Hand-over note after the visit to the rack-server customer.

They need a 750 W hot-swap server power supply: a slide-in module that turns mains into 12 V. Two sit side by side in each server and share the load. If one fails, a technician changes it while the other carries the server. They expect to take 200,000 a year and want a factory cost under 45 dollars.

**Electrical**
- 100 to 240 V, 50/60 Hz, through an ordinary cord with an IEC 60320 C13 plug, body 20 mm thick.
- 750 W at 12.2 V, plus 12 V standby at 1 A.
- At least 90% efficient at full load and 230 V.
- Rides through a 10 ms mains gap at full load.
- A failed module must not pull its partner down.
- IEC 62368-1; metal that can be touched is earthed.

**The slot, which exists already**
- 80.5 mm wide, 40.5 mm high, 195 mm from its mouth to the back stop.
- A socket behind the stop takes a circuit-board edge 1.57 ±0.15 mm thick and 66 mm wide, contacts at 2.54 mm pitch, the seventh from the left replaced by a key. The edge reaches 11 mm past the stop, its underside 5 mm above the module's underside.
- A window in the right wall is there to hold the module. It starts 3.5 mm behind the mouth, is 10 mm long and runs from 2 to 20 mm above the floor.
- A key on the floor, 6 mm wide and 3 mm high, runs 11.5 mm forward from the stop. Its middle is 37.4 mm from the module's left side. An upside-down module must not reach the socket.

**Handling**
- Swapped with one hand and no tools. Releasing it takes at most 20 N and 10 mm of movement.
- It must not come out while its cord is fitted.
- It withstands a 150 N pull if it sticks.
- Nothing stands more than 35 mm in front of the slot.
- Under 0.9 kg.

**Air**
- Drawn from inside the server at up to 35 °C, blown out at the front, at most 25 K warmer.

# The design

**What 750 W in this slot means**

The output carries 750 / 12.2 = 61.5 A. At 90% efficiency the module may lose 83 W. Carrying that away with a 25 K rise takes 83 / (1.2 × 1005 × 25) = 0.0028 m³/s, or 2.8 litres of air a second. At 100 V, where the losses are higher, the inlet carries up to 9 A, inside the 10 A rating of a C14. Mechanically there are two cases: a 150 N pull on the handle, and a thumb that may push with no more than 20 N.

**Filling an 80 by 40 mm front**

The front must hold a fan, an inlet, a handle, a release and lamps. I use a 40 mm fan as tall as the case and cut the sheet away above and below it. A 36 mm fan would fit inside the sheet, but with the same 24 mm hub and a 34 mm bore it loses a third of its open area.

The inlet stands upright. Its face is then 23.5 mm wide and leaves 16.5 mm beside the fan; lying flat it leaves 9.5 mm.

The handle shares the fan's right-hand holes, so it needs no seat of its own. With the fan's centre 21.4 mm from the left, those holes are at 37.4 mm, in line with the slot's key. The notch for the key then also lets a screwdriver through to the lower handle screw.

**A case in two folded halves**

The case is a base and a cover in 0.8 mm galvanised steel, which earths and shields. An extruded aluminium sleeve with 1.5 mm walls would take another 1.4 mm of height, and the tallest choke leaves only 1.5 mm under the cover's film. Steel of 1.2 mm would add about 140 g on some 0.045 m² of sheet and break the 0.9 kg limit.

Five flush M3 screws close the case. Plain sheet would give them 0.8 mm of thread, so the base has drawn collars and the screws engage over 1.6 mm.

**Taking 150 N through thin sheet**

Two 35 mm screws run forward through the fan into the tapped ends of the handle, a 6 mm steel rod. Between the fan's mouth and the inlet the panel is only 6.3 mm wide. Taken alone, that post would see 75 N × 16 mm / 0.67 mm³ = 1,800 MPa at mid-height from the upper leg, so it cannot work as a cantilever.

A strap therefore runs back from the top of the post and hooks behind a flange of the cover. If it takes the whole 75 N, the hook bears on 0.8 × 0.8 mm at 117 MPa, and the strap, pulled 2.35 mm off its middle, sees 27 MPa of pull plus 108 MPa of bending. At its root, though, it sees 75 N × 2 mm / 0.37 mm³, or about 400 MPa, which is above the yield of DX51D, so the root must be widened. The price is 0.1 mm of play before the hook bites.

**One strip to hold, release and interlock**

A pivoted lever with a pin and a coil spring would also do the job, but the spring must be held compressed while the pin goes in. The cost aim decides for one strip of 301 spring steel, riveted inside the right wall, with a moulded tab on its end.

Two teeth pass through the wall and stand about 2 mm proud. Their sloping backs let the module click in; their square front edges hold it. The thumb pushes the tab left, toward the inlet, and the strip bends until the panel's edge stops it. A beam 9 mm wide, 0.7 mm thick and 45 mm long has a stiffness of about 1.6 N/mm, so 8 mm takes about 13 N. With the true outline I estimate 15 N. A 1 mm strip would need 2.9 times as much and miss the 20 N limit.

The tab rests 1 mm clear of a 20 mm plug and needs about 6 mm to free the module, so a fitted plug blocks it.

**From mains to 61.5 A**

After the fuse and filter, a boost stage holds a bulk capacitor at 400 V. A half bridge then drives a resonant transformer at 16:1; half of 400 V over 16 is 12.5 V, close to the output. Plain diodes at 0.5 V would lose 31 W of the 83 W, so MOSFETs rectify. More MOSFETs in the output let current flow outward only, which protects the partner. The fuse and both sets of MOSFETs aren't in the model yet. A small flyback supplies standby at up to 1.5 A.

The 470 µF bulk capacitor is 25 mm across and 55 mm long, so it lies down. The main board is four-layer FR4 with heavy copper, and its own gold-plated edge enters the socket. Control and drive circuits stand on two upright cards, one on each side of the insulation barrier.

**Keeping 400 V off the steel**

The heat sinks count as mains parts. Their screw heads hang 2.4 mm under the board and come within 1.8 mm of the floor. A folded polycarbonate film lies between, and a second film lines the cover. On the board, 6.4 mm of creepage separates mains from output, and both ferrite cores end on the mains side. On ordinary FR4 that covers 300 V r.m.s.; 400 V takes 8 mm, so the working voltage must be worked out.

**Air and heat**

The expected loss is 74 W, so 3.1 l/s gives a 20 K rise. Air enters through 60 rear openings with about 1,370 mm² in all, at 2.3 m/s, and runs along the heat-sink fins to the fan. The fan gives 11.8 l/s in free air, which leaves room for the resistance inside.

Both heat sinks, 53 and 27 mm long, are sawn from one extrusion. Most power devices are fully moulded and need no insulator. The boost switch runs hottest at low mains, so it has a metal tab on an alumina wafer.

**Making 200,000 a year**

- Base, cover and latch come from progressive dies. This asks for one sheet thickness, reliefs at bends and, in the hard strip, bend radii of four thicknesses.
- The handle is bent, tapped and coated. The tab is injection moulded with draft and a through slot.
- The films are cut on steel-rule dies.
- The boards are etched, drilled and plated; small parts are reflow-soldered and leaded parts wave-soldered.
- The fan, inlet, lamps and their clips, wound parts, semiconductors and fasteners are bought.

**Order of assembly**

1. Clinch the standoffs and earth stud into the base; rivet the latch; bolt down the earth lead.
2. Fit the lamps, fan and handle; slide the inlet down into the open-topped panel.
3. Lay in the film and its support pads, then the soldered board, and screw the board down. Connect the mains leads, clip the fan and lamp looms to the film's right wall and plug them into the control card.
4. Lower the cover. Its flange drops in front of the strap's hook and its lip locks the inlet. Drive the five screws.
5. Push on the tab.

**Check against the brief**

- Cost under 45 dollars: not costed. The one-strip latch, shared fan and handle screws, and single heat-sink section serve it.
- Mains range, 750 W at 12.2 V: to be tested.
- Protection of the partner: open. The standby output needs a blocking MOSFET, then both outputs must be tested.
- Load sharing: not shown; its control is still to be designed.
- Standby 1 A: designed for 1.5 A, to be tested.
- Efficiency 90%: to be tested; 74 W of loss would give 91%.
- Hold-up 10 ms: to be tested; estimated 15.7 ms, or 12.6 ms with 20% less capacitance.
- IEC 62368-1 and earthing: to be tested.
- Slot: met, 80 × 40 × 195 mm. With all the side play on one side the teeth still overlap the window by about 1.5 mm.
- Socket edge: met, 66 mm wide, 11 mm proud, with a slot for the key; 1.6 mm thick, to be ordered within ±0.1 mm.
- Key: met. Upside down, the module stops 11.5 mm short, so its 11 mm edge ends 0.5 mm before the socket.
- No tools: met, by tab and handle. One hand: to be tried, with the tab 32 mm from the handle.
- Release within 20 N and 10 mm: to be tested; estimated 15 N and 8 mm.
- Cord interlock: met for the 20 mm plug. A much thinner plug would weaken it.
- 150 N pull: open. The strap's root must be widened and the lower leg's hold worked out, then both tested.
- Reach in front: met, 28 mm.
- Mass: not shown; about 810 g as drawn. The board's copper, small parts and silicone may add 90 g at most.
- Air rise 25 K: to be tested; 20 K expected at 230 V, more at 100 V.

Three other weak spots remain. At 15 N the strip sees about 970 MPa through its front rivet hole, about the yield point of full-hard 301 even without the notch effect, so it must be made wider there and needs an endurance test. The voltage loop must be proved on the bench, and at light load, where the converter runs in bursts, the output may swing by 0.3 V. The flyback is the only source of standby power, so only its own current limit guards that rail. A short there could pull the partner's standby down, so it needs a blocking MOSFET too.

design.py (build123d, millimetres) builds the pieces and their assembly, and ends with product, the parts list, where each made piece names the folder of its shop programs. Its other words: bodies: what moves as one, the first standing still; joins: how the copies of a body hold; joints: a tree, each at 0 in the pose drawn; flexible: thin and springy; stops: copies that meet at the end of a range; cables: drawn only; order: each copy with the way it comes from, and how far; show: about six seconds of the product at work; set: formed after fitting; part_of: the larger machine; limbs: a latch, tab or flap that bends as part of its piece; yearly: how many are made in a year; spec: the ratings, loads, sizes and flows of such a product; tools: tool points with their payload. Part 1 of 2:

FILE: design.py
"""750 W hot-swap server power supply: mains in at the handle end, 12.2 V out at the card edge."""
from math import atan2, degrees, radians, tan

from build123d import *


# Case. The front face is y = 0, the left wall x = 0.
W, L, H, T = 80, 195, 40, 0.8
BEND, RELIEF, GAP, JOG = 2 * T, 1, 0.2, 2.2  # outside radius, relief slot, seam, length of a joggle
TAB_PLAY, LEAD_IN = 0.1, (0.6, 2)  # between a tab and the wall outside it; its tip turns in so far, over this length
SEAM_FRONT, SEAM_HIGH, SEAM_LOW = 27, 28, 11.2
STEP_Y, DROP_Y, EAR_Y = 22, 47.2, 186.5
HOOK_Y, HOOK_Z, TONGUE_Y = (111, 121.5), 12.3, (123, 139)
FRONT_SCREW, MID_SCREW, REAR_SCREW = (4.5, 33), (53.5, 16), (189.8, 15)  # y, z
WALL_HOLE, EAR_HOLE = (4.2, 22.6), (190, 26.6)
CSK_D, CSK_HOLE, CSK_DEEP, CSK_LONG, COLLAR_H = 5.2, 3.2, 0.55, 2.5, 1
RECESS_DEEP = 0.3
RECESSES = [(31, 103, 54, 140), (72.5, 123.5, 9, 16), (72.5, 168, 9, 16)]  # label seats: x, y, width, length
LIP_X, LIP_SLOT = (49.5, 65.8), (54.2, 62.6)
STRAP_X, STRAP_HOOK, STRAP_END, FLANGE_H = (42.7, 46.2), 28.3, 32.5, 5  # the strap hooks behind a flange of the cover
KEY_W, KEY_DEEP = 7, 12  # notch for the key in the bay's floor
VENT, VENT_PITCH, VENT_COUNT, VENT_Z, GRILLE_Z = (5, 4.6), (6, 5.6), (12, 5), 23, 8
SIDE_SCREWS = [(W, *FRONT_SCREW)] + [(x, *s) for s in (MID_SCREW, REAR_SCREW) for x in (W, 0)]

# Fan (40 mm, holes on a 32 square) and handle
FAN, FAN_DEEP, FAN_HOLES, FAN_BORE, FAN_HUB = 40, 28, 32, 38, 24
FAN_X, FAN_Z, FAN_BACK = 21.4, H / 2, T + FAN_DEEP
FAN_SCREW_D, FAN_SCREW_LONG = 4, 10
MOUTH_D, MOUTH_W, NOTCH_X, NOTCH_Y = 37.2, 23.4, 41.7, 29.4
FAN_LEFT, HANDLE_X = FAN_X - FAN_HOLES / 2, FAN_X + FAN_HOLES / 2
FAN_ZS = (FAN_Z - FAN_HOLES / 2, FAN_Z + FAN_HOLES / 2)
ROD, HANDLE_OUT, HANDLE_R, HANDLE_TAP = 6, 25, 6, 8

# Inlet: IEC 60320 C14, upright, earth to the left and live below
INLET_X, INLET_Z, INLET_CUT, INLET_FACE = 56.3, 20, (20, 27.5), (23.5, 30.5)
INLET_FRONT, INLET_BACK, INLET_RECESS, RECESS_FLOOR, TAG_END = -2.5, 17, (16.3, 24.25), 14.5, 24
LIVE, NEUTRAL, EARTH = (INLET_X + 2, INLET_Z - 7), (INLET_X + 2, INLET_Z + 7), (INLET_X - 2, INLET_Z)
INLET_PLAY = 0.3
STUD, STUD_SEAT_D, STUD_SEAT_H = (70.5, 23), 9, 0.8  # a raised seat hides the stud's head
STUD_Z = STUD_SEAT_H + T

# Lamps
LAMP_X, LAMP_Z, LAMP_PITCH = 71.8, 26.8, 6.5
LAMP_ZS = (LAMP_Z + LAMP_PITCH, LAMP_Z, LAMP_Z - LAMP_PITCH)
BEZEL_D, BEZEL_RIM, BEZEL_SHANK, BEZEL_BORE, BEZEL_LONG, LAMP_Y = 5.8, 1, 5, 3.1, 5.4, 4.2

# Latch: the arm leans on the right wall, its teeth stand through it, and the panel's nose at STOP_X ends its stroke
STRIP_T, STRIP_H, SPRING_H, LATCH_Z = 0.7, 12, 9, 11
STRIP_R = 4 * STRIP_T  # the tightest bend of the hard strip
PAD_END, ROOT_Y, ROOT_OFF, CRANK_Y, TAB_X = 39, 23, 0.6, -9.4, 69.2
TOOTH_Y, TOOTH_OUT, TOOTH_LAND, TOOTH_SLOT = (4, 12), 2.1, 2.6, (4.1, 7.5)
TOOTH_OFF, TOOTH_SPLAY = 7, 22
WINDOW_X, WINDOW_Z, STOP_X, STOP_Z = 74, 17.6, 75.4, 9.5
RIVETS = [(28.2, LATCH_Z + 2), (34.4, LATCH_Z - 2)]
RIVET_D, RIVET_HEAD = 3, 4.2
TAB_T, TAB_H, TAB_LONG, TAB_SEAT, TAB_GRIP, HEEL = 3.8, 15.6, 12.2, 5.5, 10, 7
TANG_H, PRONG, BARB, TANG_PLAY = 7, 0.85, 0.5, 0.3
TAB_Y = CRANK_Y - STRIP_R - STRIP_T
ROOT_X = W - T - STRIP_T / 2 - ROOT_OFF
LATCH_SWING = round(degrees(atan2(ROOT_OFF, ROOT_Y) + atan2(ROOT_X - STRIP_T / 2 - STOP_X, ROOT_Y)), 1)

# Boards and what stands on them
VOLTS, AMPS = 12.2, 61.5
PCB_T, PCB_Z, PCB_X, PCB_FRONT, PCB_BACK = 1.6, 5, (3.5, 76.5), 36, 193
PCB_TOP = PCB_Z + PCB_T
EDGE_W, EDGE_END, KEY = 66, L + 11, 6
FINGER_XS = [W / 2 + 2.54 * i for i in range(-12, 13)]
MOUNTS = [(x, y) for y in (41, 189) for x in (8, 72)]
BOARD_PADS = [(51, 112), (34, 134)]  # under the heavy parts, midway between the standoffs
STANDOFF_D, FILM = 5.4, 0.3
LINER_X, LINER_Y, LINER_H = (3, 77), (PCB_FRONT - 0.5, 182), 37.5
SINK_X, SINK_H, SINK_WEB, SINK_FOOT, SINK_LEFT, SINK_RIGHT, SINK_RELIEF = 14.5, 30, 4, 5, 10.5, 8, (2, 3.5)
FIN, FIN_PITCH, FIN_COUNT, DEVICE_Z, FOOT_SCREW_X, FOOT_SCREW_END = 1.2, 3.3, 7, 16.9, -7, 5
PFC_SINK, LLC_SINK = (66, 119), (121, 148)
BRIDGE_Y, DIODE_Y, MOSFET_YS = 78, 112, (98, 128, 141)
METAL_TAB, WAFER_T, BUSH_FLANGE = 1.3, 0.6, 1.4  # TO-220 tab of the boost switch, and its insulators
CHOKES, PFC_CHOKE, BULK = [(47, 52), (24, 52)], (41, 102), (63, 122)
BARRIER, CREEPAGE = 153, 6.4  # between mains and output; both ferrite cores end on its mains side
TRANSFORMER, STANDBY = (41, 140), (67.5, 147)
CONTROL_CARD, DRIVE_CARD, CARD_LONG, CARD_H, HEADER_Z = (5.5, 171.5), (25, 104), 27, 29, 3
MAINS, MAINS_PITCH, FAN_PLUG, LAMP_PLUG = (59.2, 40), 7.8, (-7.5, 25.2), (6, 25.2)
CLIP_X, CLIP_YS, CLIP_Z = 74, (74, 134), 33
LEAD_D, HEAVY_LEAD_D, PIN_D, LEAD_PLAY, LEAD_LONG = 0.9, 1.5, 0.6, 0.25, PCB_T + 1
LEADS = {
    "Bridge": [(2.2, 5.08 * i) for i in (-1.5, -0.5, 0.5, 1.5)],
    **dict.fromkeys(("Boost switch", "MOSFET"), [(2.6, -2.54), (6.2, 0), (2.6, 2.54)]),
    "Boost diode": [(2.6, -2.54), (2.6, 2.54)],
    "Filter choke": [(4, 7), (-4, 7), (4, -7), (-4, -7)],
    "PFC choke": [(5, -10), (-5, 10)],
    "Bulk capacitor": [(-5, 0), (5, 0)],
    "Transformer": [(-12, -12.5), (0, -12.5)] + [(12 * i + 2.5 * j, 22) for i in (-1, 0, 1) for j in (-1.5, -0.5, 0.5, 1.5)],
    "Standby transformer": [(x, -6) for x in (-6.5, -2, 3, 6.5)] + [(-3, 11.5), (3, 11.5)],
    "Control header": [(PCB_T + HEADER_Z + row, 2 * i) for i in range(-4, 5) for row in (0, 2)],
    "Drive header": [(PCB_T + HEADER_Z, 2 * i) for i in range(-6, 7) if i not in (3, 4)]}  # two pins are pulled for creepage
STANDS = {
    "Bridge": [(SINK_X, BRIDGE_Y)], "Boost switch": [(SINK_X, MOSFET_YS[0])], "Boost diode": [(SINK_X, DIODE_Y)],
    "MOSFET": [(SINK_X, y) for y in MOSFET_YS[1:]],
    "Filter choke": CHOKES, "PFC choke": [PFC_CHOKE], "Bulk capacitor": [BULK], "Transformer": [TRANSFORMER],
    "Standby transformer": [STANDBY], "Control header": [CONTROL_CARD], "Drive header": [DRIVE_CARD]}
FOOT_SCREWS = [(SINK_X + FOOT_SCREW_X, y) for a, b in (PFC_SINK, LLC_SINK) for y in (a + FOOT_SCREW_END, b - FOOT_SCREW_END)]

UP = (Align.CENTER, Align.CENTER, Align.MIN)
DOWN = (Align.CENTER, Align.CENTER, Align.MAX)
MIDDLE = Plane.YZ.offset(W / 2)


def across(y):
    """The x, z plane at y. It faces the front."""
    return Plane.XZ.offset(-y)


def patch(u0, u1, v0, v1, mode=Mode.ADD):
    with Locations((u0, v0)):
        Rectangle(u1 - u0, v1 - v0, align=Align.MIN, mode=mode)


def fold(plane, middle, width, t=T, inside=T):
    """Sheet bent along its middle line."""
    with BuildPart() as sheet:
        with BuildSketch(plane):
            with BuildLine():
                FilletPolyline(*middle, radius=inside + t / 2)
            trace(line_width=t)
        extrude(amount=width)
    return sheet.part


def joggle(start, end, lead_in=True):
    """Middle line of a tab that steps in from the right wall, to lie inside the other half of the case."""
    way, x = 1 if end > start else -1, W - 1.5 * T - TAB_PLAY
    line = [(W - T / 2, start - way), (W - T / 2, start + way * 0.4), (x, start + way * (JOG - 0.4)), (x, end)]
    return line + [(x - LEAD_IN[0], end + way * LEAD_IN[1])] * lead_in


def on_wall(x, y, z, inset=0):
    """A place on a side wall, z pointing out of the case."""
    out = 1 if x > W / 2 else -1
    return Location((x - out * inset, y, z), (0, 90 * out, 0))


def countersink(d, hole):
    Cone(hole / 2, d / 2, CSK_DEEP, align=DOWN, mode=Mode.SUBTRACT)
    Cylinder(hole / 2, T, align=DOWN, mode=Mode.SUBTRACT)


def make_base():
    cut_left, cut_right, tab_x = INLET_X - INLET_CUT[0] / 2, INLET_X + INLET_CUT[0] / 2, W - 1.5 * T - TAB_PLAY
    with BuildPart() as base:
        add(fold(across(L), [(T / 2, H), (T / 2, T / 2), (W - T / 2, T / 2), (W - T / 2, H)], L))
        with BuildSketch(Plane.YZ):  # seam with the cover
            patch(0, STEP_Y, SEAM_FRONT - GAP, H)
            patch(STEP_Y, L, SEAM_HIGH, H)
            patch(DROP_Y, L, SEAM_LOW, H)
            patch(DROP_Y - T, L, SEAM_LOW, SEAM_LOW + RELIEF)
            patch(*HOOK_Y, SEAM_LOW, HOOK_Z, Mode.SUBTRACT)
            patch(HOOK_Y[1], TONGUE_Y[1] + 0.5, SEAM_LOW - JOG, H)
            patch(EAR_Y, L, SEAM_LOW - JOG, H)
            patch(EAR_Y - RELIEF, EAR_Y, SEAM_LOW - JOG - T, H)
            patch(L - BEND - GAP, L, SEAM_LOW - JOG - T, H)
        extrude(amount=W, mode=Mode.SUBTRACT)
        tabs = [fold(Plane.XY.offset(SEAM_LOW + RELIEF), joggle(DROP_Y, MID_SCREW[0] + 5, False), SEAM_HIGH - SEAM_LOW - RELIEF),
                fold(across(HOOK_Y[1]), joggle(HOOK_Z, HOOK_Z + 7), HOOK_Y[1] - HOOK_Y[0]),
                fold(across(L - BEND - GAP), joggle(SEAM_LOW - JOG, REAR_SCREW[1] + 5), L - BEND - GAP - EAR_Y)]
        add(tabs)  # they lie inside the cover's skirts
        mirror(tabs, MIDDLE)
        with BuildSketch():  # the floor is open under the fan
            patch(0, NOTCH_X, 0, NOTCH_Y)
            patch(NOTCH_X, STOP_X, 0, BEND)
            patch(STOP_X, STOP_X + RELIEF, 0, BEND + T)
        extrude(amount=BEND + T, mode=Mode.SUBTRACT)
        with BuildSketch():
            patch(BEND + T, W - BEND - T, L - BEND - T, L)
        extrude(amount=T, mode=Mode.SUBTRACT)
        sill = BEND + T + RELIEF  # closes the slot under the card edge
        add(fold(Plane.YZ.offset(sill), [(L - 4, T / 2), (L - T / 2, T / 2), (L - T / 2, PCB_Z - 1)], W - 2 * sill))
        with Locations((HANDLE_X, L, 0)):  # upside down, the module stops short; a driver also passes here to the lower handle screw
            Box(KEY_W, 2 * KEY_DEEP, PCB_Z, align=UP, mode=Mode.SUBTRACT)
        with BuildSketch(Plane.YZ):
            patch(0, BEND, 0, H)
        extrude(amount=T, mode=Mode.SUBTRACT)
        with BuildSketch(Plane.YZ):  # left wall beside the fan
            patch(BEND, NOTCH_Y, BEND + T, FAN_ZS[1])
        extrude(amount=T)
        add(fold(Plane.XY, [(T / 2, BEND + T), (T / 2, T / 2), (FAN_X - MOUTH_W / 2, T / 2)], H))  # left fan ear
        add(fold(Plane.YZ.offset(NOTCH_X), [(4, T / 2), (T / 2, T / 2), (T / 2, 4)], STOP_X - NOTCH_X))
        with BuildSketch(across(T)) as panel:
            patch(FAN_X + MOUTH_W / 2, NOTCH_X - RELIEF, 0, H)
            fillet(panel.vertices(), 1)
            patch(FAN_X + MOUTH_W / 2, cut_left, BEND + T, H - 4)
            patch(cut_left, STOP_X, BEND + T, STOP_Z)
            patch(cut_right, WINDOW_X, STOP_Z, WINDOW_Z)
            patch(cut_right, W - T - BEND - T, WINDOW_Z, H - T - GAP)
            patch(cut_right, W - T - GAP, WINDOW_Z, SEAM_HIGH - RELIEF)
            patch(cut_left, cut_right, INLET_Z - INLET_CUT[1] / 2, H, Mode.SUBTRACT)
            with Locations([(LAMP_X, z) for z in LAMP_ZS]):
                Circle(BEZEL_SHANK / 2 + 0.1, mode=Mode.SUBTRACT)
        extrude(amount=T)
        strap_z = H - BEND - T / 2  # the strap takes the pull of the handle's upper leg into the cover
        add(fold(Plane.YZ.offset(STRAP_X[0]), [(T / 2, H - 5), (T / 2, strap_z), (STRAP_END, strap_z)], STRAP_X[1] - STRAP_X[0]))
        with BuildSketch(Plane.XY.offset(strap_z)):
            patch(NOTCH_X - GAP, STRAP_X[1], STRAP_HOOK, STRAP_END)
        extrude(amount=T / 2, both=True)
        add(fold(Plane.XY.offset(SEAM_HIGH), [(W - 5, T / 2), (tab_x, T / 2), (tab_x, 9)], H - BEND - GAP - SEAM_HIGH))
        with BuildSketch(across(T)):  # 40 mm fan seat
            with Locations((FAN_X, FAN_Z)):
                Circle(MOUTH_D / 2)
            for x, d in ((FAN_LEFT, FAN_SCREW_D + 0.2), (HANDLE_X, 3.4)):
                with Locations([(x, z) for z in FAN_ZS]):
                    Circle(d / 2)
        extrude(amount=T, mode=Mode.SUBTRACT)
        with BuildSketch(Plane.YZ.offset(W - T)):
            with Locations([(sum(TOOTH_Y) / 2, LATCH_Z + s * sum(TOOTH_SLOT) / 2) for s in (-1, 1)]):
                RectangleRounded(TOOTH_Y[1] - TOOTH_Y[0] + 1.6, TOOTH_SLOT[1] - TOOTH_SLOT[0], 0.4)
            with Locations(WALL_HOLE):
                Circle(1.5)
        extrude(amount=T, mode=Mode.SUBTRACT)
        for z, mode in ((T, Mode.ADD), (0, Mode.SUBTRACT)):
            with Locations((*STUD, z)):
                Cone(STUD_SEAT_D / 2 + STUD_SEAT_H, STUD_SEAT_D / 2, STUD_SEAT_H, align=UP, mode=mode)
        with BuildSketch():  # holes of the standoffs and the earth stud
            with Locations(MOUNTS):
                Circle(STANDOFF_D / 2)
            with Locations(STUD):
                Circle(2)
        extrude(amount=STUD_Z, mode=Mode.SUBTRACT)
        with Locations([on_wall(W, *r) for r in RIVETS]):
            countersink(RIVET_HEAD, RIVET_D + 0.1)
        with Locations([on_wall(*s, inset=T + TAB_PLAY) for s in SIDE_SCREWS]):  # drawn collars, tapped M3
            Cylinder((3 + T) / 2, T + COLLAR_H, align=DOWN)
            Cylinder(1.5, T + COLLAR_H, align=DOWN, mode=Mode.SUBTRACT)
    return base.part


def make_cover():
    skirt_z, top = SEAM_LOW + GAP, H - T / 2
    with BuildPart() as cover:
        add(fold(across(EAR_Y - 0.5), [(T / 2, skirt_z), (T / 2, top), (W - T / 2, top), (W - T / 2, skirt_z)], EAR_Y - 0.5))
        with BuildSketch(Plane.YZ):  # seam with the base
            patch(0, STEP_Y - GAP, 0, SEAM_FRONT + GAP)
            patch(STEP_Y - GAP, DROP_Y + JOG, 0, SEAM_HIGH + GAP)
            patch(HOOK_Y[0] - 0.5, HOOK_Y[1] + 0.5, 0, HOOK_Z + JOG)
        extrude(amount=W, mode=Mode.SUBTRACT)
        tongue = fold(across(TONGUE_Y[1]), joggle(skirt_z, skirt_z - 4), TONGUE_Y[1] - TONGUE_Y[0])
        add(tongue)
        mirror(tongue, MIDDLE)
        with BuildSketch():  # fan notch, and room for the strap and the lip
            patch(0, NOTCH_X + BEND + T / 2, 0, NOTCH_Y + GAP)
            patch(0, LIP_X[1] + RELIEF, 0, BEND + T)
        extrude(amount=H, mode=Mode.SUBTRACT)
        flange_x, flange_end = NOTCH_X + T / 2, STRAP_HOOK - TAB_PLAY
        add(fold(across(flange_end), [(NOTCH_X + 4, top), (flange_x, top), (flange_x, H - FLANGE_H)], flange_end - BEND - T))
        chamfer(cover.edges().filter_by(Axis.X).sort_by_distance((flange_x, flange_end, H - FLANGE_H))[0], 1.5)  # leads past the hook
        add(fold(Plane.YZ.offset(LIP_X[0]), [(4, top), (T / 2, top), (T / 2, INLET_Z + INLET_CUT[1] / 2 + INLET_PLAY)], LIP_X[1] - LIP_X[0]))
        with BuildSketch(Plane.XY.offset(H)):
            patch(*LIP_SLOT, 0, BEND + T)
        extrude(amount=-BEND - 0.4, mode=Mode.SUBTRACT)
        edge = BEND + 0.4
        add(fold(Plane.YZ.offset(edge), [(EAR_Y - 2, top), (L - T / 2, top), (L - T / 2, GRILLE_Z)], W - 2 * edge))
        ear = fold(Plane.XY.offset(skirt_z), [(W - 4, L - T / 2), (W - T / 2, L - T / 2), (W - T / 2, EAR_Y)], H - edge - skirt_z)
        add(ear)
        mirror(ear, MIDDLE)
        with BuildSketch(across(L)):  # rear grille
            with Locations((W / 2, VENT_Z)), GridLocations(*VENT_PITCH, *VENT_COUNT):
                RectangleRounded(*VENT, 0.5)
        extrude(amount=T, mode=Mode.SUBTRACT)
        with Locations([on_wall(x, *EAR_HOLE) for x in (0, W)]):
            Cylinder(1.25, T, align=DOWN, mode=Mode.SUBTRACT)
        with Locations([on_wall(*s) for s in SIDE_SCREWS]):
            countersink(CSK_D, CSK_HOLE)
        for z, mode in ((H - T, Mode.ADD), (H, Mode.SUBTRACT)):  # label seats are pressed in
            with BuildSketch(Plane.XY.offset(z - RECESS_DEEP)):
                for x, y, w, l in RECESSES:
                    with Locations((x, y)):
                        RectangleRounded(w, l, 1)
            extrude(amount=RECESS_DEEP, taper=-45, mode=mode)
    return cover.part


def make_latch():
    pad_x, reach = ROOT_X + ROOT_OFF, ROOT_OFF / ROOT_Y
    arm = Plane((ROOT_X, ROOT_Y, LATCH_Z), x_dir=(1, reach, 0), z_dir=(reach, -1, 0))  # from the root forward
    corner_x, tip_y = ROOT_X + reach * (ROOT_Y - CRANK_Y), TAB_Y - TAB_LONG + 0.5
    near, far = ROOT_Y - TOOTH_Y[1], ROOT_Y - TOOTH_Y[0]
    tooth, middle_r = STRIP_T / 2 + T + TOOTH_OUT, STRIP_R + STRIP_T / 2
    knee = TOOTH_OFF - tooth * tan(radians(TOOTH_SPLAY))
    foot = knee - middle_r * tan(radians(45 - TOOTH_SPLAY / 2))
    with BuildPart() as latch:
        add(fold(Plane.XY.offset(LATCH_Z - STRIP_H / 2), [(pad_x, PAD_END), (pad_x, ROOT_Y + 2), (ROOT_X, ROOT_Y), (corner_x, CRANK_Y),
                                                         (TAB_X, CRANK_Y), (TAB_X, tip_y)], STRIP_H, STRIP_T, STRIP_R))
        with BuildSketch(Plane(arm.origin, x_dir=arm.z_dir, z_dir=-arm.x_dir)):  # the spring tapers to the teeth
            Polygon((1, STRIP_H), (1, STRIP_H / 2), (2, SPRING_H / 2), (near - RELIEF, foot), (far + RELIEF, foot),
                    (far + RELIEF, STRIP_H), align=None)
            mirror(about=Plane.XZ)
        extrude(amount=STRIP_T, both=True, mode=Mode.SUBTRACT)
        add(fold(arm.offset(near), [(tooth, TOOTH_OFF), (0, knee), (0, -knee), (tooth, -TOOTH_OFF)], far - near, STRIP_T, STRIP_R))
        with BuildSketch(Plane(arm.location * Location((middle_r, foot, 0), (0, 0, 27)) * Plane.XZ.location)):  # lead-in, cut square to the strip
            Polygon((-0.7, near), (1.7, far - TOOTH_LAND), (3, far - TOOTH_LAND), (3, near), align=None)
        ramp = extrude(amount=-2 * STRIP_R, mode=Mode.SUBTRACT)
        mirror(ramp, Plane.XY.offset(LATCH_Z), mode=Mode.SUBTRACT)
        with BuildSketch(Plane.YZ.offset(TAB_X).shift_origin((TAB_X, 0, LATCH_Z))):  # tang with two barbed prongs
            catch, edge = TAB_Y - TAB_GRIP - 0.2, TANG_H / 2
            Polygon((TAB_Y - TAB_SEAT, edge), (TAB_Y - TAB_SEAT, STRIP_H), (tip_y, STRIP_H), (tip_y, edge - 0.1), (catch - 0.5, edge + BARB),
                    (catch, edge + BARB), (catch, edge), align=None)
            patch(tip_y, TAB_Y - 0.3, edge - 2 * PRONG, edge - PRONG)
            patch(TAB_Y - TAB_SEAT, TAB_Y - 0.3, edge, edge + PRONG)
            mirror(about=Plane.XZ)
        extrude(amount=STRIP_T, both=True, mode=Mode.SUBTRACT)
        with Locations([on_wall(W, *r, inset=T) for r in RIVETS]):
            Cylinder(RIVET_D / 2 + 0.05, STRIP_T, align=DOWN, mode=Mode.SUBTRACT)
    return latch.part

def make_release_tab():
    """z runs from the mouth to the front."""
    with BuildPart() as tab:
        with BuildSketch():
            Rectangle(TAB_T, TAB_H)
        extrude(amount=TAB_LONG, taper=1)
        fillet(tab.edges().group_by(Axis.Z)[-1].filter_by(Axis.X), 3)
        fillet(tab.edges().filter_by(lambda e: e.center().Z > 0.1 and abs(e.center().X) > 1), 0.8)
        with BuildSketch():  # the heel meets the inlet's rim if the thumb pushes on past the stop
            with Locations((0.7 - TAB_T / 2, 3.3 - TAB_H / 2)):
                RectangleRounded(1.3, 5, 0.4)
        extrude(amount=-HEEL, taper=0.6)
        for high, deep in ((STRIP_H, TAB_SEAT), (TANG_H, TAB_GRIP)):  # stepped pocket for the tang
            with BuildSketch():
                Rectangle(STRIP_T + TANG_PLAY, high + TANG_PLAY)
            extrude(amount=deep, taper=0.5, mode=Mode.SUBTRACT)
        with BuildSketch(Plane.XY.offset(TAB_GRIP)):  # the barbs catch on this floor
            Rectangle(STRIP_T + TANG_PLAY + 0.1, TANG_H + 2 * BARB + TANG_PLAY)
        extrude(amount=TAB_LONG, taper=-0.6, mode=Mode.SUBTRACT)
    return tab.part


def make_handle():
    """Its end faces are left bare and bear on the earthed panel."""
    with BuildPart() as handle:
        with BuildLine(Plane.YZ):
            FilletPolyline((0, 0), (-HANDLE_OUT, 0), (-HANDLE_OUT, FAN_HOLES), (0, FAN_HOLES), radius=HANDLE_R)
        with BuildSketch(Plane.XZ):
            Circle(ROD / 2)
        sweep()
        with BuildSketch(Plane.XZ):  # tapped M3
            with Locations((0, 0), (0, FAN_HOLES)):
                Circle(1.5)
        extrude(amount=HANDLE_TAP, mode=Mode.SUBTRACT)
    return handle.part


def make_liner():
    """Film between the board and the base."""
    left, right, z = LINER_X[0] + FILM / 2, LINER_X[1] - FILM / 2, T + FILM / 2
    with BuildPart() as liner:
        add(fold(across(LINER_Y[1]), [(left, LINER_H), (left, z), (right, z), (right, LINER_H)], LINER_Y[1] - LINER_Y[0], FILM, FILM))
        with Locations(MOUNTS[:2]):
            Cylinder(STANDOFF_D / 2 + 0.1, 2, align=UP, mode=Mode.SUBTRACT)
    return liner.part


def make_cover_liner():
    """Film stuck under the cover."""
    with BuildPart() as film:
        with BuildSketch():
            RectangleRounded(LINER_X[1] - LINER_X[0], LINER_Y[1] - LINER_Y[0], 2)
        extrude(amount=FILM)
    return film.part


def sink_section():
    """One extrusion for both heat sinks. The devices lie on x = 0, in thermal grease."""
    with BuildSketch() as section:
        patch(-SINK_WEB, 0, 0, SINK_H)
        patch(-SINK_LEFT, 0, 0, SINK_FOOT)
        patch(-SINK_RELIEF[0], 0, 0, SINK_RELIEF[1], Mode.SUBTRACT)  # the foot stands back from the devices' live pads
        for i in range(FIN_COUNT):  # the upper fins reach over the devices; one gap is wider, for the tips of their screws
            top = SINK_H - i * FIN_PITCH - (1.8 if i > 3 else 0)
            patch(-SINK_LEFT, SINK_RIGHT if i < 3 else 0, top - FIN, top)
        fillet(section.vertices(), 0.4)
    return section.sketch


def sink(span, devices):
    with BuildPart() as part:
        with BuildSketch(across(span[1])):
            add(sink_section())
        extrude(amount=span[1] - span[0])
        with Locations([Location((0, y, DEVICE_Z), (0, 90, 0)) for y in devices]):  # tapped M3
            Cylinder(1.5, SINK_WEB, align=DOWN, mode=Mode.SUBTRACT)
        with Locations([(FOOT_SCREW_X, y) for y in (span[0] + FOOT_SCREW_END, span[1] - FOOT_SCREW_END)]):
            Cylinder(1.5, SINK_FOOT, align=UP, mode=Mode.SUBTRACT)
    return part.part


def make_pfc_sink():
    return sink(PFC_SINK, (BRIDGE_Y, MOSFET_YS[0], DIODE_Y))


def make_llc_sink():
    return sink(LLC_SINK, MOSFET_YS[1:])


def lead_d(name):
    return {"Transformer": HEAVY_LEAD_D, "Bridge": HEAVY_LEAD_D, "Control header": PIN_D, "Drive header": PIN_D}.get(name, LEAD_D)


def main_board_outline():
    with BuildSketch() as outline:
        patch(*PCB_X, PCB_FRONT, PCB_BACK)
        patch((W - EDGE_W) / 2, (W + EDGE_W) / 2, PCB_BACK, EDGE_END)
        patch(FINGER_XS[KEY] - 0.8, FINGER_XS[KEY] + 0.8, L + 2, EDGE_END, Mode.SUBTRACT)
        fillet(outline.vertices(), 0.6)
    return outline.sketch


def make_main_board():
    with BuildPart() as board:
        with BuildSketch():
            add(main_board_outline())
            with Locations(MOUNTS + FOOT_SCREWS):
                Circle(1.6, mode=Mode.SUBTRACT)
            for name, places in STANDS.items():
                with Locations(places), Locations(LEADS[name]):
                    Circle((lead_d(name) + LEAD_PLAY) / 2, mode=Mode.SUBTRACT)
            with Locations(MAINS), GridLocations(MAINS_PITCH, 0, 2, 1):
                Circle(0.9, mode=Mode.SUBTRACT)
        extrude(amount=PCB_T)
    return board.part


def card_outline():
    with BuildSketch() as outline:
        patch(-CARD_LONG / 2, CARD_LONG / 2, 0, CARD_H)
        fillet(outline.vertices(), 1)
    return outline.sketch


def card_pins(header):
    """Each pin of a right-angle header meets its card as high as it stands from it."""
    return [(y, x - PCB_T) for x, y in LEADS[header]]


def card(header):
    with BuildPart() as part:
        with BuildSketch():
            add(card_outline())
            with Locations(card_pins(header)):
                Circle((PIN_D + LEAD_PLAY) / 2, mode=Mode.SUBTRACT)
        extrude(amount=PCB_T)
    return part.part


def make_control_card():
    return card("Control header")


def make_drive_card():
    return card("Drive header")


# Bought parts

def make_fan():
    """z runs from the outlet face back to the intake, as -z."""
    with BuildPart() as fan:
        with BuildSketch():
            RectangleRounded(FAN, FAN, 3.5)
        extrude(amount=-FAN_DEEP)
        with BuildSketch(Plane.XY.offset(-4)):  # pockets between flanges and corner posts
            Rectangle(FAN, FAN_HOLES - 1)
            Rectangle(FAN_HOLES - 1, FAN)
            with GridLocations(FAN_HOLES, FAN_HOLES, 2, 2):
                Circle(2.6, mode=Mode.SUBTRACT)
            Circle(FAN / 2 + 0.4, mode=Mode.SUBTRACT)
        extrude(amount=8 - FAN_DEEP, mode=Mode.SUBTRACT)
        with BuildSketch(Plane.XY.offset(-17), Plane.XY.offset(-20.5)):  # ribs round the barrel
            Circle(FAN / 2 + 1.2)
            Rectangle(FAN, FAN, mode=Mode.INTERSECT)
        extrude(amount=-1.2)
        with BuildSketch(Plane.XY.offset(-10)):  # notches in the posts
            with GridLocations(FAN, FAN, 2, 2):
                Circle(4.6)
        extrude(amount=-3, mode=Mode.SUBTRACT)
        Hole(FAN_BORE / 2)
        with GridLocations(FAN_HOLES, FAN_HOLES, 2, 2):
            Hole(1.7)
        with Locations((FAN / 2 - 6, -7, 0)):  # the leads run out in a channel
            Box(11, 7, 3.5, align=DOWN)
            Box(13, 5, 2.5, align=DOWN, mode=Mode.SUBTRACT)
        with BuildSketch():  # motor hub and stator vanes
            Circle(FAN_HUB / 2)
            with PolarLocations(15, 7, start_angle=2):
                Rectangle(11.5, 0.9, rotation=42)
        extrude(amount=-9)
        Cylinder(FAN_HUB / 2 - 1.5, 0.2, align=DOWN, mode=Mode.SUBTRACT)
        with Locations((0, 0, -3)):
            Cylinder(1.55, 6, align=DOWN, mode=Mode.SUBTRACT)
    return fan.part


def make_impeller():
    with BuildPart() as impeller:
        with BuildSketch(Plane.XY.offset(-11)) as root:
            with PolarLocations(15, 5):
                Rectangle(7, 1.6)
        for blade in root.sketch.faces():
            add(Solid.extrude_linear_with_rotation(blade, (0, 0, -11), (0, 0, -15), 55))
        with Locations((0, 0, -10)):
            Cylinder(FAN_HUB / 2, 17, align=DOWN)
            Cylinder(1.5, 6.5, align=UP)
    return impeller.part


def make_inlet():
    w, h = INLET_RECESS[0] / 2, INLET_RECESS[1] / 2
    with BuildPart() as inlet:
        with BuildSketch():
            RectangleRounded(*INLET_FACE, 1)
        extrude(amount=-INLET_FRONT)
        fillet(inlet.edges().group_by(Axis.Z)[-1], 0.5)
        with BuildSketch():
            Rectangle(INLET_CUT[0] - INLET_PLAY, INLET_CUT[1])
        extrude(amount=-INLET_BACK)
        with BuildSketch(Plane.XY.offset(-T - 0.15)):  # rims behind the panel and the cover's lip take the cord's pull
            Rectangle(INLET_CUT[0] - INLET_PLAY, INLET_FACE[1])
        rims = extrude(amount=-2)
        chamfer(rims.edges().filter_by(Axis.X).group_by(Axis.Z)[-1], 0.5)
        with BuildSketch(Plane.XY.offset(-RECESS_FLOOR)) as recess:
            Polygon((w, -h), (w, h), (4.6 - w, h), (-w, h - 4.6), (-w, 4.6 - h), (4.6 - w, -h), align=None)
            fillet(recess.vertices(), 1.5)
        extrude(amount=RECESS_FLOOR - INLET_FRONT, mode=Mode.SUBTRACT)
        with Locations([(x - INLET_X, z - INLET_Z, 0) for x, z in (LIVE, NEUTRAL, EARTH)]):
            Box(4, 2, INLET_BACK, align=DOWN, mode=Mode.SUBTRACT)
    return inlet.part


def make_inlet_pin(long=12):
    with BuildPart() as pin:
        with Locations((0, 0, -INLET_BACK)):
            Box(4, 2, INLET_BACK - RECESS_FLOOR + long, align=UP)
            chamfer(pin.edges().group_by(Axis.Z)[-1], 0.5)
            Box(4, 0.8, TAG_END - INLET_BACK, align=DOWN)
    return pin.part


def make_led():
    with BuildPart() as led:
        Cylinder(1.5, 5.2, align=UP)
        fillet(led.edges().sort_by(Axis.Z)[-1], 1.4)
        Cylinder(1.9, 1, align=UP)
        with GridLocations(2.54, 0, 2, 1):
            Box(0.5, 0.5, 4, align=DOWN)
    return led.part


def make_bezel():
    """LED clip: its split legs snap through the panel, and the lamp's flange snaps between them and keeps them spread."""
    with BuildPart() as clip:
        Cylinder(BEZEL_D / 2, BEZEL_RIM, align=UP)
        fillet(clip.edges().sort_by(Axis.Z)[-1], 0.4)
        Cylinder(BEZEL_SHANK / 2, BEZEL_LONG, align=DOWN)
        with Locations((0, 0, -T - 0.05)):
            Cone(BEZEL_SHANK / 2, BEZEL_D / 2, 2, align=DOWN)
        Hole(BEZEL_BORE / 2)
        with Locations((0, 0, -LAMP_Y - 0.05)):
            Cylinder(1.95, 1.1, align=UP, mode=Mode.SUBTRACT)
        Box(2 * BEZEL_D, 1.2, BEZEL_LONG, align=DOWN, mode=Mode.SUBTRACT)
    return clip.part


def make_cable_clip():
    """Stuck on the liner's wall; the two looms lie in it one above the other."""
    with BuildPart() as clip:
        with BuildSketch(Plane.XZ):
            RectangleRounded(2 * (LINER_X[1] - FILM - CLIP_X), 8.8, 1)
            RectangleRounded(3.8, 7.2, 0.5, mode=Mode.SUBTRACT)
            patch(-0.5, 1.9, 0, 5, Mode.SUBTRACT)
        extrude(amount=5, both=True)
    return clip.part


def cross_recess(top, span, deep):
    for turn in (0, 90):
        with BuildSketch(Plane.XZ.rotated((0, 0, turn))) as slot:
            Polygon((-span / 2, top), (-0.4, top - deep), (0.4, top - deep), (span / 2, top), align=None)
        extrude(slot.sketch, amount=0.35, both=True, mode=Mode.SUBTRACT)


def make_pan_screw(long, d=3, head=5.6):
    with BuildPart() as screw:
        Cylinder(head / 2, 2.4, align=UP)
        fillet(screw.edges().sort_by(Axis.Z)[-1], 1.3)
        Cylinder(d / 2, long, align=DOWN)
        cross_recess(2.4, 3.4, 1.8)
    return screw.part


def make_flush_screw():
    with BuildPart() as screw:
        Cone(CSK_HOLE / 2, CSK_D / 2, CSK_DEEP, align=DOWN)
        Cylinder(1.5, CSK_LONG, align=DOWN)
        cross_recess(0, 2.8, 1.3)
    return screw.part


def make_rivet():
    with BuildPart() as rivet:
        Cone(RIVET_D / 2 + 0.05, RIVET_HEAD / 2, CSK_DEEP, align=DOWN)
        Cylinder(RIVET_D / 2, T + STRIP_T, align=DOWN)
        with Locations((0, 0, -T - STRIP_T)):
            Cylinder(RIVET_HEAD / 2, 0.4, align=DOWN)
        Hole(RIVET_D / 2 - 0.3)
    return rivet.part


def make_toothed_washer():
    with BuildPart() as washer:
        Cylinder(4, 0.5, align=UP)  # drawn pressed flat
        Hole(2.15)
    return washer.part


def make_earth_nut():
    with BuildPart() as nut:
        with BuildSketch():
            RegularPolygon(3.5, 6, major_radius=False)
            Circle(2, mode=Mode.SUBTRACT)
        extrude(amount=3.2)
    return nut.part


def make_earth_stud():
    with BuildPart() as stud:
        Cylinder(2, 8, align=UP)
        Cylinder(2.9, 0.6, align=DOWN)
        Cylinder(2.05, T, align=UP)
    return stud.part


def make_standoff():
    with BuildPart() as standoff:
        Cylinder(STANDOFF_D / 2, PCB_Z, align=UP)
        Cylinder(STANDOFF_D / 2 + 0.05, 0.6, align=UP)
        Hole(1.5)
    return standoff.part


def make_board_pad():
    with BuildPart() as pad:
        Cone(4, 3, PCB_Z - T - FILM, align=UP)
    return pad.part


def make_earth_lug():
    with BuildPart() as lug:
        Cylinder(4, 0.8, align=UP)
        with Locations((-6, 0, 0)):
            Box(8, 3.4, 0.8, align=UP)
        with Locations((-8, 0, 1.7)):
            Cylinder(1.7, 5, rotation=(0, 90, 0))
        Hole(2.15)
    return lug.part


def leads(name, top):
    with Locations([(x, y, -LEAD_LONG) for x, y in LEADS[name]]):
        Cylinder(lead_d(name) / 2, LEAD_LONG + top, align=UP)


def make_power_device(name, back=0, tab=2.7, top=3.3, hole=3.2):
    """TO-220, by default a full pack; its back lies on x = back."""
    with BuildPart() as device:
        with BuildSketch(Plane.XZ):
            patch(back, back + tab, DEVICE_Z - 12.6, DEVICE_Z + top)
            patch(back, back + 4.7, DEVICE_Z - 12.6, DEVICE_Z - 3.4)
        extrude(amount=5.1, both=True)
        leads(name, 5 if name == "Boost diode" else 3.5)
        if name != "Boost diode":  # the drain leg is cranked out for creepage; the others step back by the insulator's thickness
            with Locations((4.4, 0, 3)):
                Box(4.4, 1, 0.6, align=UP)
            with Locations([(back + 2.6, y, 3) for _, y in LEADS[name]]):
                Box(1, 1, 2, align=UP)
        with Locations(Location((0, 0, DEVICE_Z), (0, 90, 0))):
            Hole(hole / 2)
    return device.part


def make_boost_switch():
    """At low mains it runs too hot in a full pack, so it has a metal tab and lies on an insulator."""
    return make_power_device("Boost switch", back=WAFER_T, tab=METAL_TAB, top=2.8, hole=3.7)


def make_insulator():
    """Alumina wafer for a TO-220, greased on both faces; its back lies on x = 0."""
    with BuildPart() as wafer:
        with BuildSketch(Plane.YZ):
            patch(-7, 7, DEVICE_Z - 15.2, DEVICE_Z + 4.8)
            with Locations((0, DEVICE_Z)):
                Circle(1.9, mode=Mode.SUBTRACT)
        extrude(amount=WAFER_T)
    return wafer.part


def make_insulating_bush():
    """Keeps the screw off the metal tab; its spigot reaches into the wafer and stops short of the heat sink."""
    with BuildPart() as bush:
        Cylinder(3.1, BUSH_FLANGE, align=UP)
        Cylinder(1.8, METAL_TAB + WAFER_T / 2, align=DOWN)
        Hole(1.55)
    return bush.part


def make_bridge():
    with BuildPart() as bridge:
        with BuildSketch(Plane.YZ):
            patch(-11, 11, DEVICE_Z - 14.5, DEVICE_Z + 4)
            with Locations((0, DEVICE_Z)):
                Circle(1.8, mode=Mode.SUBTRACT)
        extrude(amount=3.5)
        leads("Bridge", 3)
    return bridge.part


def toroid(name, outer, bore, wide):
    """A wound ring standing on its base, edge to the air."""
    with BuildPart() as choke:
        with Locations((0, 0, outer / 2 + 0.5)):
            Cylinder(outer / 2, wide, rotation=(0, 90, 0))
            Cylinder(bore / 2, wide, rotation=(0, 90, 0), mode=Mode.SUBTRACT)
        fillet(choke.edges().filter_by(GeomType.CIRCLE), 2.5)
        Box(wide, outer * 0.8, 1.5, align=UP)
        leads(name, 1)
    return choke.part


def transformer(name, wide, core, high):
    """Taped ferrite core and winding on a bobbin whose closed floor runs on to the output pins, clear of the core."""
    rails = sorted({y for _, y in LEADS[name]})
    with BuildPart() as part:
        with BuildSketch():
            patch(-wide / 2, wide / 2, *rails)
        extrude(amount=1)
        with Locations([(0, y) for y in rails]):
            Box(wide, 4, high * 0.3, align=UP)
        with Locations((0, 0, 1)):
            Box(wide, core, high - 1, align=UP)
        with BuildSketch(Plane.XY.offset(high * 0.2)):
            RectangleRounded(wide * 0.8, core + 8, wide * 0.3)
        extrude(amount=high * 0.65)
        leads(name, 1)
    return part.part


def make_bulk_capacitor():
    with BuildPart() as can:
        with BuildSketch(across(-3)):
            with Locations((0, 12.5)):
                Circle(12.5)
        extrude(amount=55)
        fillet(can.edges().filter_by(GeomType.CIRCLE), 1)
        leads("Bulk capacitor", 12.5)
        with Locations([(x, -1.5, 12.5) for x, _ in LEADS["Bulk capacitor"]]):
            Box(1, 4, 1)
    return can.part


def make_header(name):
    end, top = max(card_pins(name))
    with BuildPart() as header:
        with BuildSketch(Plane.XZ):
            patch(PCB_T, PCB_T + top + 1, 0, top + 1)
        extrude(amount=end + 1, both=True)
        leads(name, 1)
        with Locations([Location((-1, y, z), (0, 90, 0)) for y, z in card_pins(name)]):
            Cylinder(PIN_D / 2, PCB_T + 2, align=UP)
    return header.part


def facing_front(x, y, z):
    return Location((x, y, z), (90, 0, 0))


def facing_back(x, y, z):
    return Location((x, y, z), (-90, 0, 0))


def on_sink(x, y):
    """A place on a device screw's axis, x from the heat sink's face."""
    return Location((SINK_X + x, y, PCB_TOP + DEVICE_Z), (0, 90, 0))


def on_board(name):
    return [Location((x, y, PCB_TOP)) for x, y in STANDS[name]]


if __name__ == "__main__":
    long_screw, short_screw, device_screw = make_pan_screw(35), make_pan_screw(6), make_pan_screw(8)
    led, bezel, pin, mosfet = make_led(), make_bezel(), make_inlet_pin(), make_power_device("MOSFET")
    flush_screw, rivet, standoff = make_flush_screw(), make_rivet(), make_standoff()
    fan_screw, filter_choke = make_pan_screw(FAN_SCREW_LONG, FAN_SCREW_D, 6), toroid("Filter choke", 22, 8, 12)
    board_pad, cable_clip = make_board_pad(), make_cable_clip()
    devices = [(3.5, BRIDGE_Y), (WAFER_T + METAL_TAB + BUSH_FLANGE, MOSFET_YS[0]), (2.7, DIODE_Y), (2.7, MOSFET_YS[1]), (2.7, MOSFET_YS[2])]
    assembly = Compound(children=[
        Location() * make_base(),  # Base-1
        Location() * make_cover(),  # Cover-1
        *[on_wall(*s) * flush_screw for s in SIDE_SCREWS],  # Cover screw
        Location() * make_latch(),  # Latch-1
        *[on_wall(W, *r) * rivet for r in RIVETS],  # Rivet
        facing_front(TAB_X, TAB_Y, LATCH_Z) * make_release_tab(),  # Release tab-1
        Location((HANDLE_X, 0, FAN_ZS[0])) * make_handle(),  # Handle-1
        *[facing_back(HANDLE_X, FAN_BACK, z) * long_screw for z in FAN_ZS],  # Handle screw
        facing_front(FAN_X, T, FAN_Z) * make_fan(),  # Fan-1
        facing_front(FAN_X, T, FAN_Z) * make_impeller(),  # Fan impeller-1
        *[facing_front(FAN_LEFT, 0, z) * fan_screw for z in FAN_ZS],  # Fan screw
        facing_front(INLET_X, 0, INLET_Z) * make_inlet(),  # Inlet-1
        *[facing_front(x, 0, z) * pin for x, z in (LIVE, NEUTRAL)],  # Inlet pin
        facing_front(EARTH[0], 0, EARTH[1]) * make_inlet_pin(15),  # Inlet earth pin-1
        Location((*STUD, STUD_SEAT_H)) * make_earth_stud(),  # Earth stud-1
        Location((*STUD, STUD_Z)) * make_toothed_washer(),  # Toothed washer-1
        Location((*STUD, STUD_Z + 0.5)) * make_earth_lug(),  # Earth lug-1
        Location((*STUD, STUD_Z + 1.3)) * make_earth_nut(),  # Earth nut-1
        *[facing_front(LAMP_X, 0, z) * bezel for z in LAMP_ZS],  # Bezel
        *[facing_front(LAMP_X, LAMP_Y, z) * led for z in LAMP_ZS[:2]],  # Green LED
        facing_front(LAMP_X, LAMP_Y, LAMP_ZS[2]) * led,  # Amber LED-1
        *[Location((x, y, 0)) * standoff for x, y in MOUNTS],  # Standoff
        Location() * make_liner(),  # Liner-1
        Location((W / 2, sum(LINER_Y) / 2, H - T - RECESS_DEEP - FILM)) * make_cover_liner(),  # Cover liner-1
        *[Location((CLIP_X, y, CLIP_Z)) * cable_clip for y in CLIP_YS],  # Cable clip
        *[Location((x, y, T + FILM)) * board_pad for x, y in BOARD_PADS],  # Board pad
        Location((0, 0, PCB_Z)) * make_main_board(),  # Main board-1
        *[Location((x, y, PCB_TOP)) * short_screw for x, y in MOUNTS],  # Board screw
        Location((SINK_X, 0, PCB_TOP)) * make_pfc_sink(),  # PFC heat sink-1
        Location((SINK_X, 0, PCB_TOP)) * make_llc_sink(),  # LLC heat sink-1
        *[Location((x, y, PCB_Z), (180, 0, 0)) * short_screw for x, y in FOOT_SCREWS],  # Sink screw
        on_board("Bridge")[0] * make_bridge(),  # Bridge-1
        on_board("Boost diode")[0] * make_power_device("Boost diode"),  # Boost diode-1
        on_board("Boost switch")[0] * make_insulator(),  # Insulator-1
        on_board("Boost switch")[0] * make_boost_switch(),  # Boost switch-1
        on_sink(WAFER_T + METAL_TAB, MOSFET_YS[0]) * make_insulating_bush(),  # Insulating bush-1
        *[place * mosfet for place in on_board("MOSFET")],  # MOSFET
        *[on_sink(x, y) * device_screw for x, y in devices],  # Device screw
        *[place * filter_choke for place in on_board("Filter choke")],  # Filter choke
        on_board("PFC choke")[0] * toroid("PFC choke", 30, 10, 16),  # PFC choke-1
        on_board("Bulk capacitor")[0] * make_bulk_capacitor(),  # Bulk capacitor-1
        on_board("Transformer")[0] * transformer("Transformer", 34, 20, 25),  # Transformer-1
        on_board("Standby transformer")[0] * transformer("Standby transformer", 16, 6, 18),  # Standby transformer-1
        on_board("Control header")[0] * make_header("Control header"),  # Control header-1
        on_board("Control header")[0] * Plane.YZ.location * make_control_card(),  # Control card-1
        on_board("Drive header")[0] * make_header("Drive header"),  # Drive header-1
        on_board("Drive header")[0] * Plane.YZ.location * make_drive_card(),  # Drive card-1
    ])


def copies(name, count):
    return [f"{name}-{i + 1}" for i in range(count)]

def wire(d, finish, *points):
    """A lead through points; its way at each is that of its neighbours."""
    ends = [points[0], *points, points[-1]]
    through = [["case", list(p), [b - a for a, b in zip(ends[i], ends[i + 2])]] for i, p in enumerate(points)]
    return {"d": d, "finish": finish, "through": through}


def loom(d, colours, starts, run, plug, clip_z):
    """Leads in a sleeve of 0.45 wall, through both clips and across the output side to their plug on the control card."""
    x, y, z = CONTROL_CARD[0] + PCB_T + 4, CONTROL_CARD[1] + plug[0], PCB_TOP + plug[1]
    run = [*run, *[(CLIP_X, v, clip_z) for v in (CLIP_YS[0] - 6, *CLIP_YS, y - 16)], (CLIP_X - 16, y, clip_z), (x + 10, y, z)]
    pins = [(x, y + 1.25 * (i - (len(colours) - 1) / 2), z) for i in range(len(colours))]
    return [wire(d, "black plastic", *run), *[wire(0.9, f"{c} plastic", *start, *run, pin) for c, start, pin in zip(colours, starts, pins)]]


FAN_LOOM = loom(3.2, ("red", "black", "yellow", "blue"), [[(FAN_X + x, 2, FAN_Z - 5.5 - i) for x in (8, FAN / 2)] for i in range(4)],
                [(44, 7, 13), (44, 24, 24), (48, 40, 34), (64, 54, 34)], FAN_PLUG, CLIP_Z - 1.9)
LAMP_LOOM = loom(3.6, ("red", "black", "white", "black", "orange", "black"),
                 [[(LAMP_X + side, y, z) for y in (LAMP_Y + 4, 11)] for z in LAMP_ZS for side in (-1.27, 1.27)],
                 [(LAMP_X, 18, 29), (CLIP_X, 40, CLIP_Z + 1.7)], LAMP_PLUG, CLIP_Z + 1.7)


def mains_lead(tag, side, finish):
    x = MAINS[0] + side * MAINS_PITCH / 2
    return wire(2.2, finish, (tag[0], TAG_END - 1, tag[1]), (tag[0], TAG_END + 4, tag[1]), (x, MAINS[1] - 5, tag[1]),
                (x, MAINS[1], PCB_TOP + 4), (x, MAINS[1], PCB_TOP))


STEEL = {"material": "galvanised steel DX51D", "finish": "zinc steel"}
HEADED = {"material": "cold-heading steel C10C", "finish": "zinc steel"}
FAN_UNIT = {"bought": "fan 40 x 28 12 V 10 W 25 CFM 450 Pa, four wires", "finish": "black plastic", "material": "PBT-GF30 V0"}
INLET_UNIT, TAPE = "IEC 60320 C14 inlet 250 V 10 A", "#d8b830 plastic"
SOLDERED = ["Filter choke-1", "Filter choke-2", "PFC choke-1", "Bulk capacitor-1", "Transformer-1", "Standby transformer-1"]
PFC_DEVICES, LLC_DEVICES = ["Bridge-1", "Boost switch-1", "Boost diode-1"], ["MOSFET-1", "MOSFET-2"]
LEDS = ["Green LED-1", "Green LED-2", "Amber LED-1"]
ABOVE, BELOW, FRONT, BACK, RIGHT, LEFT = [0, 0, 1], [0, 0, -1], [0, -1, 0], [0, 1, 0], [1, 0, 0], [-1, 0, 0]


def put(names, way, travel):
    return {"put": names, "from": way, "travel": travel}


product = {
    "name": "750 W hot-swap server power supply",
    "yearly": 200000,
    "part_of": "rack server",
    "pieces": {
        "Base": {"folder": "base", **STEEL},
        "Cover": {"folder": "cover", **STEEL},
        "Latch": {"folder": "latch", "material": "stainless spring steel 301", "finish": "stainless steel"},
        "Release tab": {"folder": "release_tab", "material": "PC-ABS V0", "finish": "#e8764a plastic"},
        "Handle": {"folder": "handle", "material": "cold-heading steel C10C", "finish": "black paint",
                   "threads": [{"male": False, "d": 3, "pitch": 0.5, "from": [0, 0, z], "to": [0, -HANDLE_TAP, z]} for z in (0, FAN_HOLES)]},
        "Liner": {"folder": "liner", "material": "PC V0", "finish": "black plastic"},
        "Cover liner": {"folder": "cover_liner", "material": "PC V0", "finish": "black plastic"},
        "PFC heat sink": {"folder": "pfc_sink", "material": "aluminium 6063-T6", "finish": "aluminium"},
        "LLC heat sink": {"folder": "llc_sink", "material": "aluminium 6063-T6", "finish": "aluminium"},
        "Main board": {"folder": "main_board", "material": "FR4", "finish": "green"},
        "Control card": {"folder": "control_card", "material": "FR4", "finish": "green"},
        "Drive card": {"folder": "drive_card", "material": "FR4", "finish": "green"},
        "Fan": {**FAN_UNIT, "grams": 35},
        "Fan impeller": {**FAN_UNIT, "grams": 15},
        "Inlet": {"bought": INLET_UNIT, "finish": "black plastic", "material": "PA6 V0", "grams": 7},
        "Inlet pin": {"bought": INLET_UNIT, "finish": "nickel", "material": "brass C260"},
        "Inlet earth pin": {"bought": INLET_UNIT, "finish": "nickel", "material": "brass C260"},
        "Green LED": {"bought": "LED 3", "finish": "#2f9a55 plastic"},
        "Amber LED": {"bought": "LED 3", "finish": "#d9861c plastic"},
        "Bezel": {"bought": "snap-in panel clip for a 3 mm LED", "finish": "black plastic", "material": "PA6 V0", "flexible": True},
        "Cable clip": {"bought": "self-adhesive cable clip 10 x 9", "finish": "white plastic", "material": "PA6 V0"},
        "Fan screw": {"bought": "self-tapping fan screw 4 x 10, pan head", **HEADED, "finish": "nickel",
                      "threads": [{"male": True, "d": FAN_SCREW_D, "pitch": -1.2, "from": [0, 0, 0], "to": [0, 0, -FAN_SCREW_LONG]}]},
        "Handle screw": {"bought": "ISO7045 M3x35 with locking patch"},
        "Board screw": {"bought": "ISO7045 M3x6 with locking patch"},
        "Sink screw": {"bought": "ISO7045 M3x6 with locking patch"},
        "Device screw": {"bought": "ISO7045 M3x8 with locking patch"},
        "Cover screw": {"bought": "cross-recessed screw M3x2.5, thin 120 degree countersunk head, locking patch", **HEADED,
                        "threads": [{"male": True, "d": 3, "pitch": 0.5, "from": [0, 0, -CSK_DEEP], "to": [0, 0, -CSK_LONG]}]},
        "Rivet": {"bought": "countersunk tubular rivet 3 x 3", **HEADED, "set": True},
        "Standoff": {"bought": "self-clinching standoff for thin sheet M3x5", **HEADED,
                     "threads": [{"male": False, "d": 3, "pitch": 0.5, "from": [0, 0, PCB_Z], "to": [0, 0, 0]}]},
        "Earth stud": {"bought": "self-clinching stud for thin sheet M4x8, ribbed head", **HEADED,
                       "threads": [{"male": True, "d": 4, "pitch": 0.7, "from": [0, 0, 1.6], "to": [0, 0, 8]}]},
        "Board pad": {"bought": "self-adhesive bumper 8 x 4", "finish": "black rubber", "material": "silicone"},
        "Toothed washer": {"bought": "toothed lock washer DIN 6798 A 4.3", "finish": "zinc steel", "material": "spring steel"},
        "Earth lug": {"bought": "crimp ring terminal M4, 1 mm2", "finish": "tin", "material": "copper"},
        "Earth nut": {"bought": "ISO4032 M4"},
        # Losses are at 230 V and full load
        "Bridge": {"bought": "bridge rectifier GBU 800 V 15 A, loss 7 W", "finish": "black plastic", "grams": 4},
        "MOSFET": {"bought": "MOSFET 600 V 60 mR TO-220 full pack, loss 4 W", "finish": "black plastic", "grams": 2},
        "Boost switch": {"bought": "MOSFET 600 V 60 mR TO-220 metal tab, loss 4 W", "finish": "black plastic", "grams": 2},
        "Insulator": {"bought": "alumina insulator for TO-220, 14 x 20 x 0.6", "finish": "white", "material": "alumina ceramic", "grams": 0.6},
        "Insulating bush": {"bought": "insulating shoulder bush for TO-220, M3", "finish": "black plastic", "material": "PPS-GF40"},
        "Boost diode": {"bought": "SiC diode 650 V 8 A TO-220 full pack, loss 3 W", "finish": "black plastic", "grams": 2},
        "Filter choke": {"bought": "common-mode choke 2 x 4 mH 10 A, loss 1.5 W", "finish": "copper", "grams": 22},
        "PFC choke": {"bought": "powder-core choke 600 uH 10 A, loss 6 W", "finish": "copper", "grams": 60},
        "Bulk capacitor": {"bought": "electrolytic capacitor 470 uF 450 V 25 x 55", "finish": "#20283c plastic", "grams": 45},
        "Transformer": {"bought": "LLC transformer, ferrite 34 x 20 x 24, 16:1:1, 120 uH, leakage 27 uH, reinforced insulation, loss 9 W",
                        "finish": TAPE, "grams": 105},
        "Standby transformer": {"bought": "flyback transformer EE16, 12 V 1.5 A, bias 18 V, reinforced insulation, loss 1 W", "finish": TAPE, "grams": 12},
        "Control header": {"bought": "right-angle pin header 2 x 9, 2.0 pitch", "finish": "black plastic", "grams": 1},
        "Drive header": {"bought": "right-angle pin header 1 x 13, 2.0 pitch, two pins pulled", "finish": "black plastic", "grams": 1}},
    "bodies": {"case": ["Base-1"], "impeller": ["Fan impeller-1"]},
    "joins": [*[[c, "Base-1", "press"] for c in copies("Standoff", 4) + ["Earth stud-1"]],  # clinched
              *[[r, c, "stake"] for r in copies("Rivet", 2) for c in ("Base-1", "Latch-1")],
              ["Release tab-1", "Latch-1", "snap"],
              *[[b, "Base-1", "snap"] for b in copies("Bezel", 3)],
              *[[led, b, "snap"] for led, b in zip(LEDS, copies("Bezel", 3))],
              ["Cover liner-1", "Cover-1", "glue"], *[[c, "Liner-1", "glue"] for c in copies("Board pad", 2) + copies("Cable clip", 2)],
              # The wound parts and the bulk capacitor are also bedded in silicone on the board
              *[[c, "Main board-1", "solder"] for c in SOLDERED + PFC_DEVICES + LLC_DEVICES + ["Control header-1", "Drive header-1"]],
              ["Control header-1", "Control card-1", "solder"], ["Drive header-1", "Drive card-1", "solder"]],
    "joints": [{"name": "fan", "type": "hinge", "on": "case", "moves": "impeller", "at": [FAN_X, FAN_BACK / 2, FAN_Z], "axis": BACK}],
    "limbs": [{"name": "latch", "of": "Latch-1", "box": [[TAB_X - 5, TAB_Y - TAB_LONG - 1, 0], [W + 5, ROOT_Y, H / 2]],
               "at": [ROOT_X, ROOT_Y, LATCH_Z], "axis": BELOW, "range": [0, LATCH_SWING], "with": ["Release tab-1"]}],
    "stops": [{"joint": "latch", "at": LATCH_SWING, "between": ["latch", "Base-1"]}],
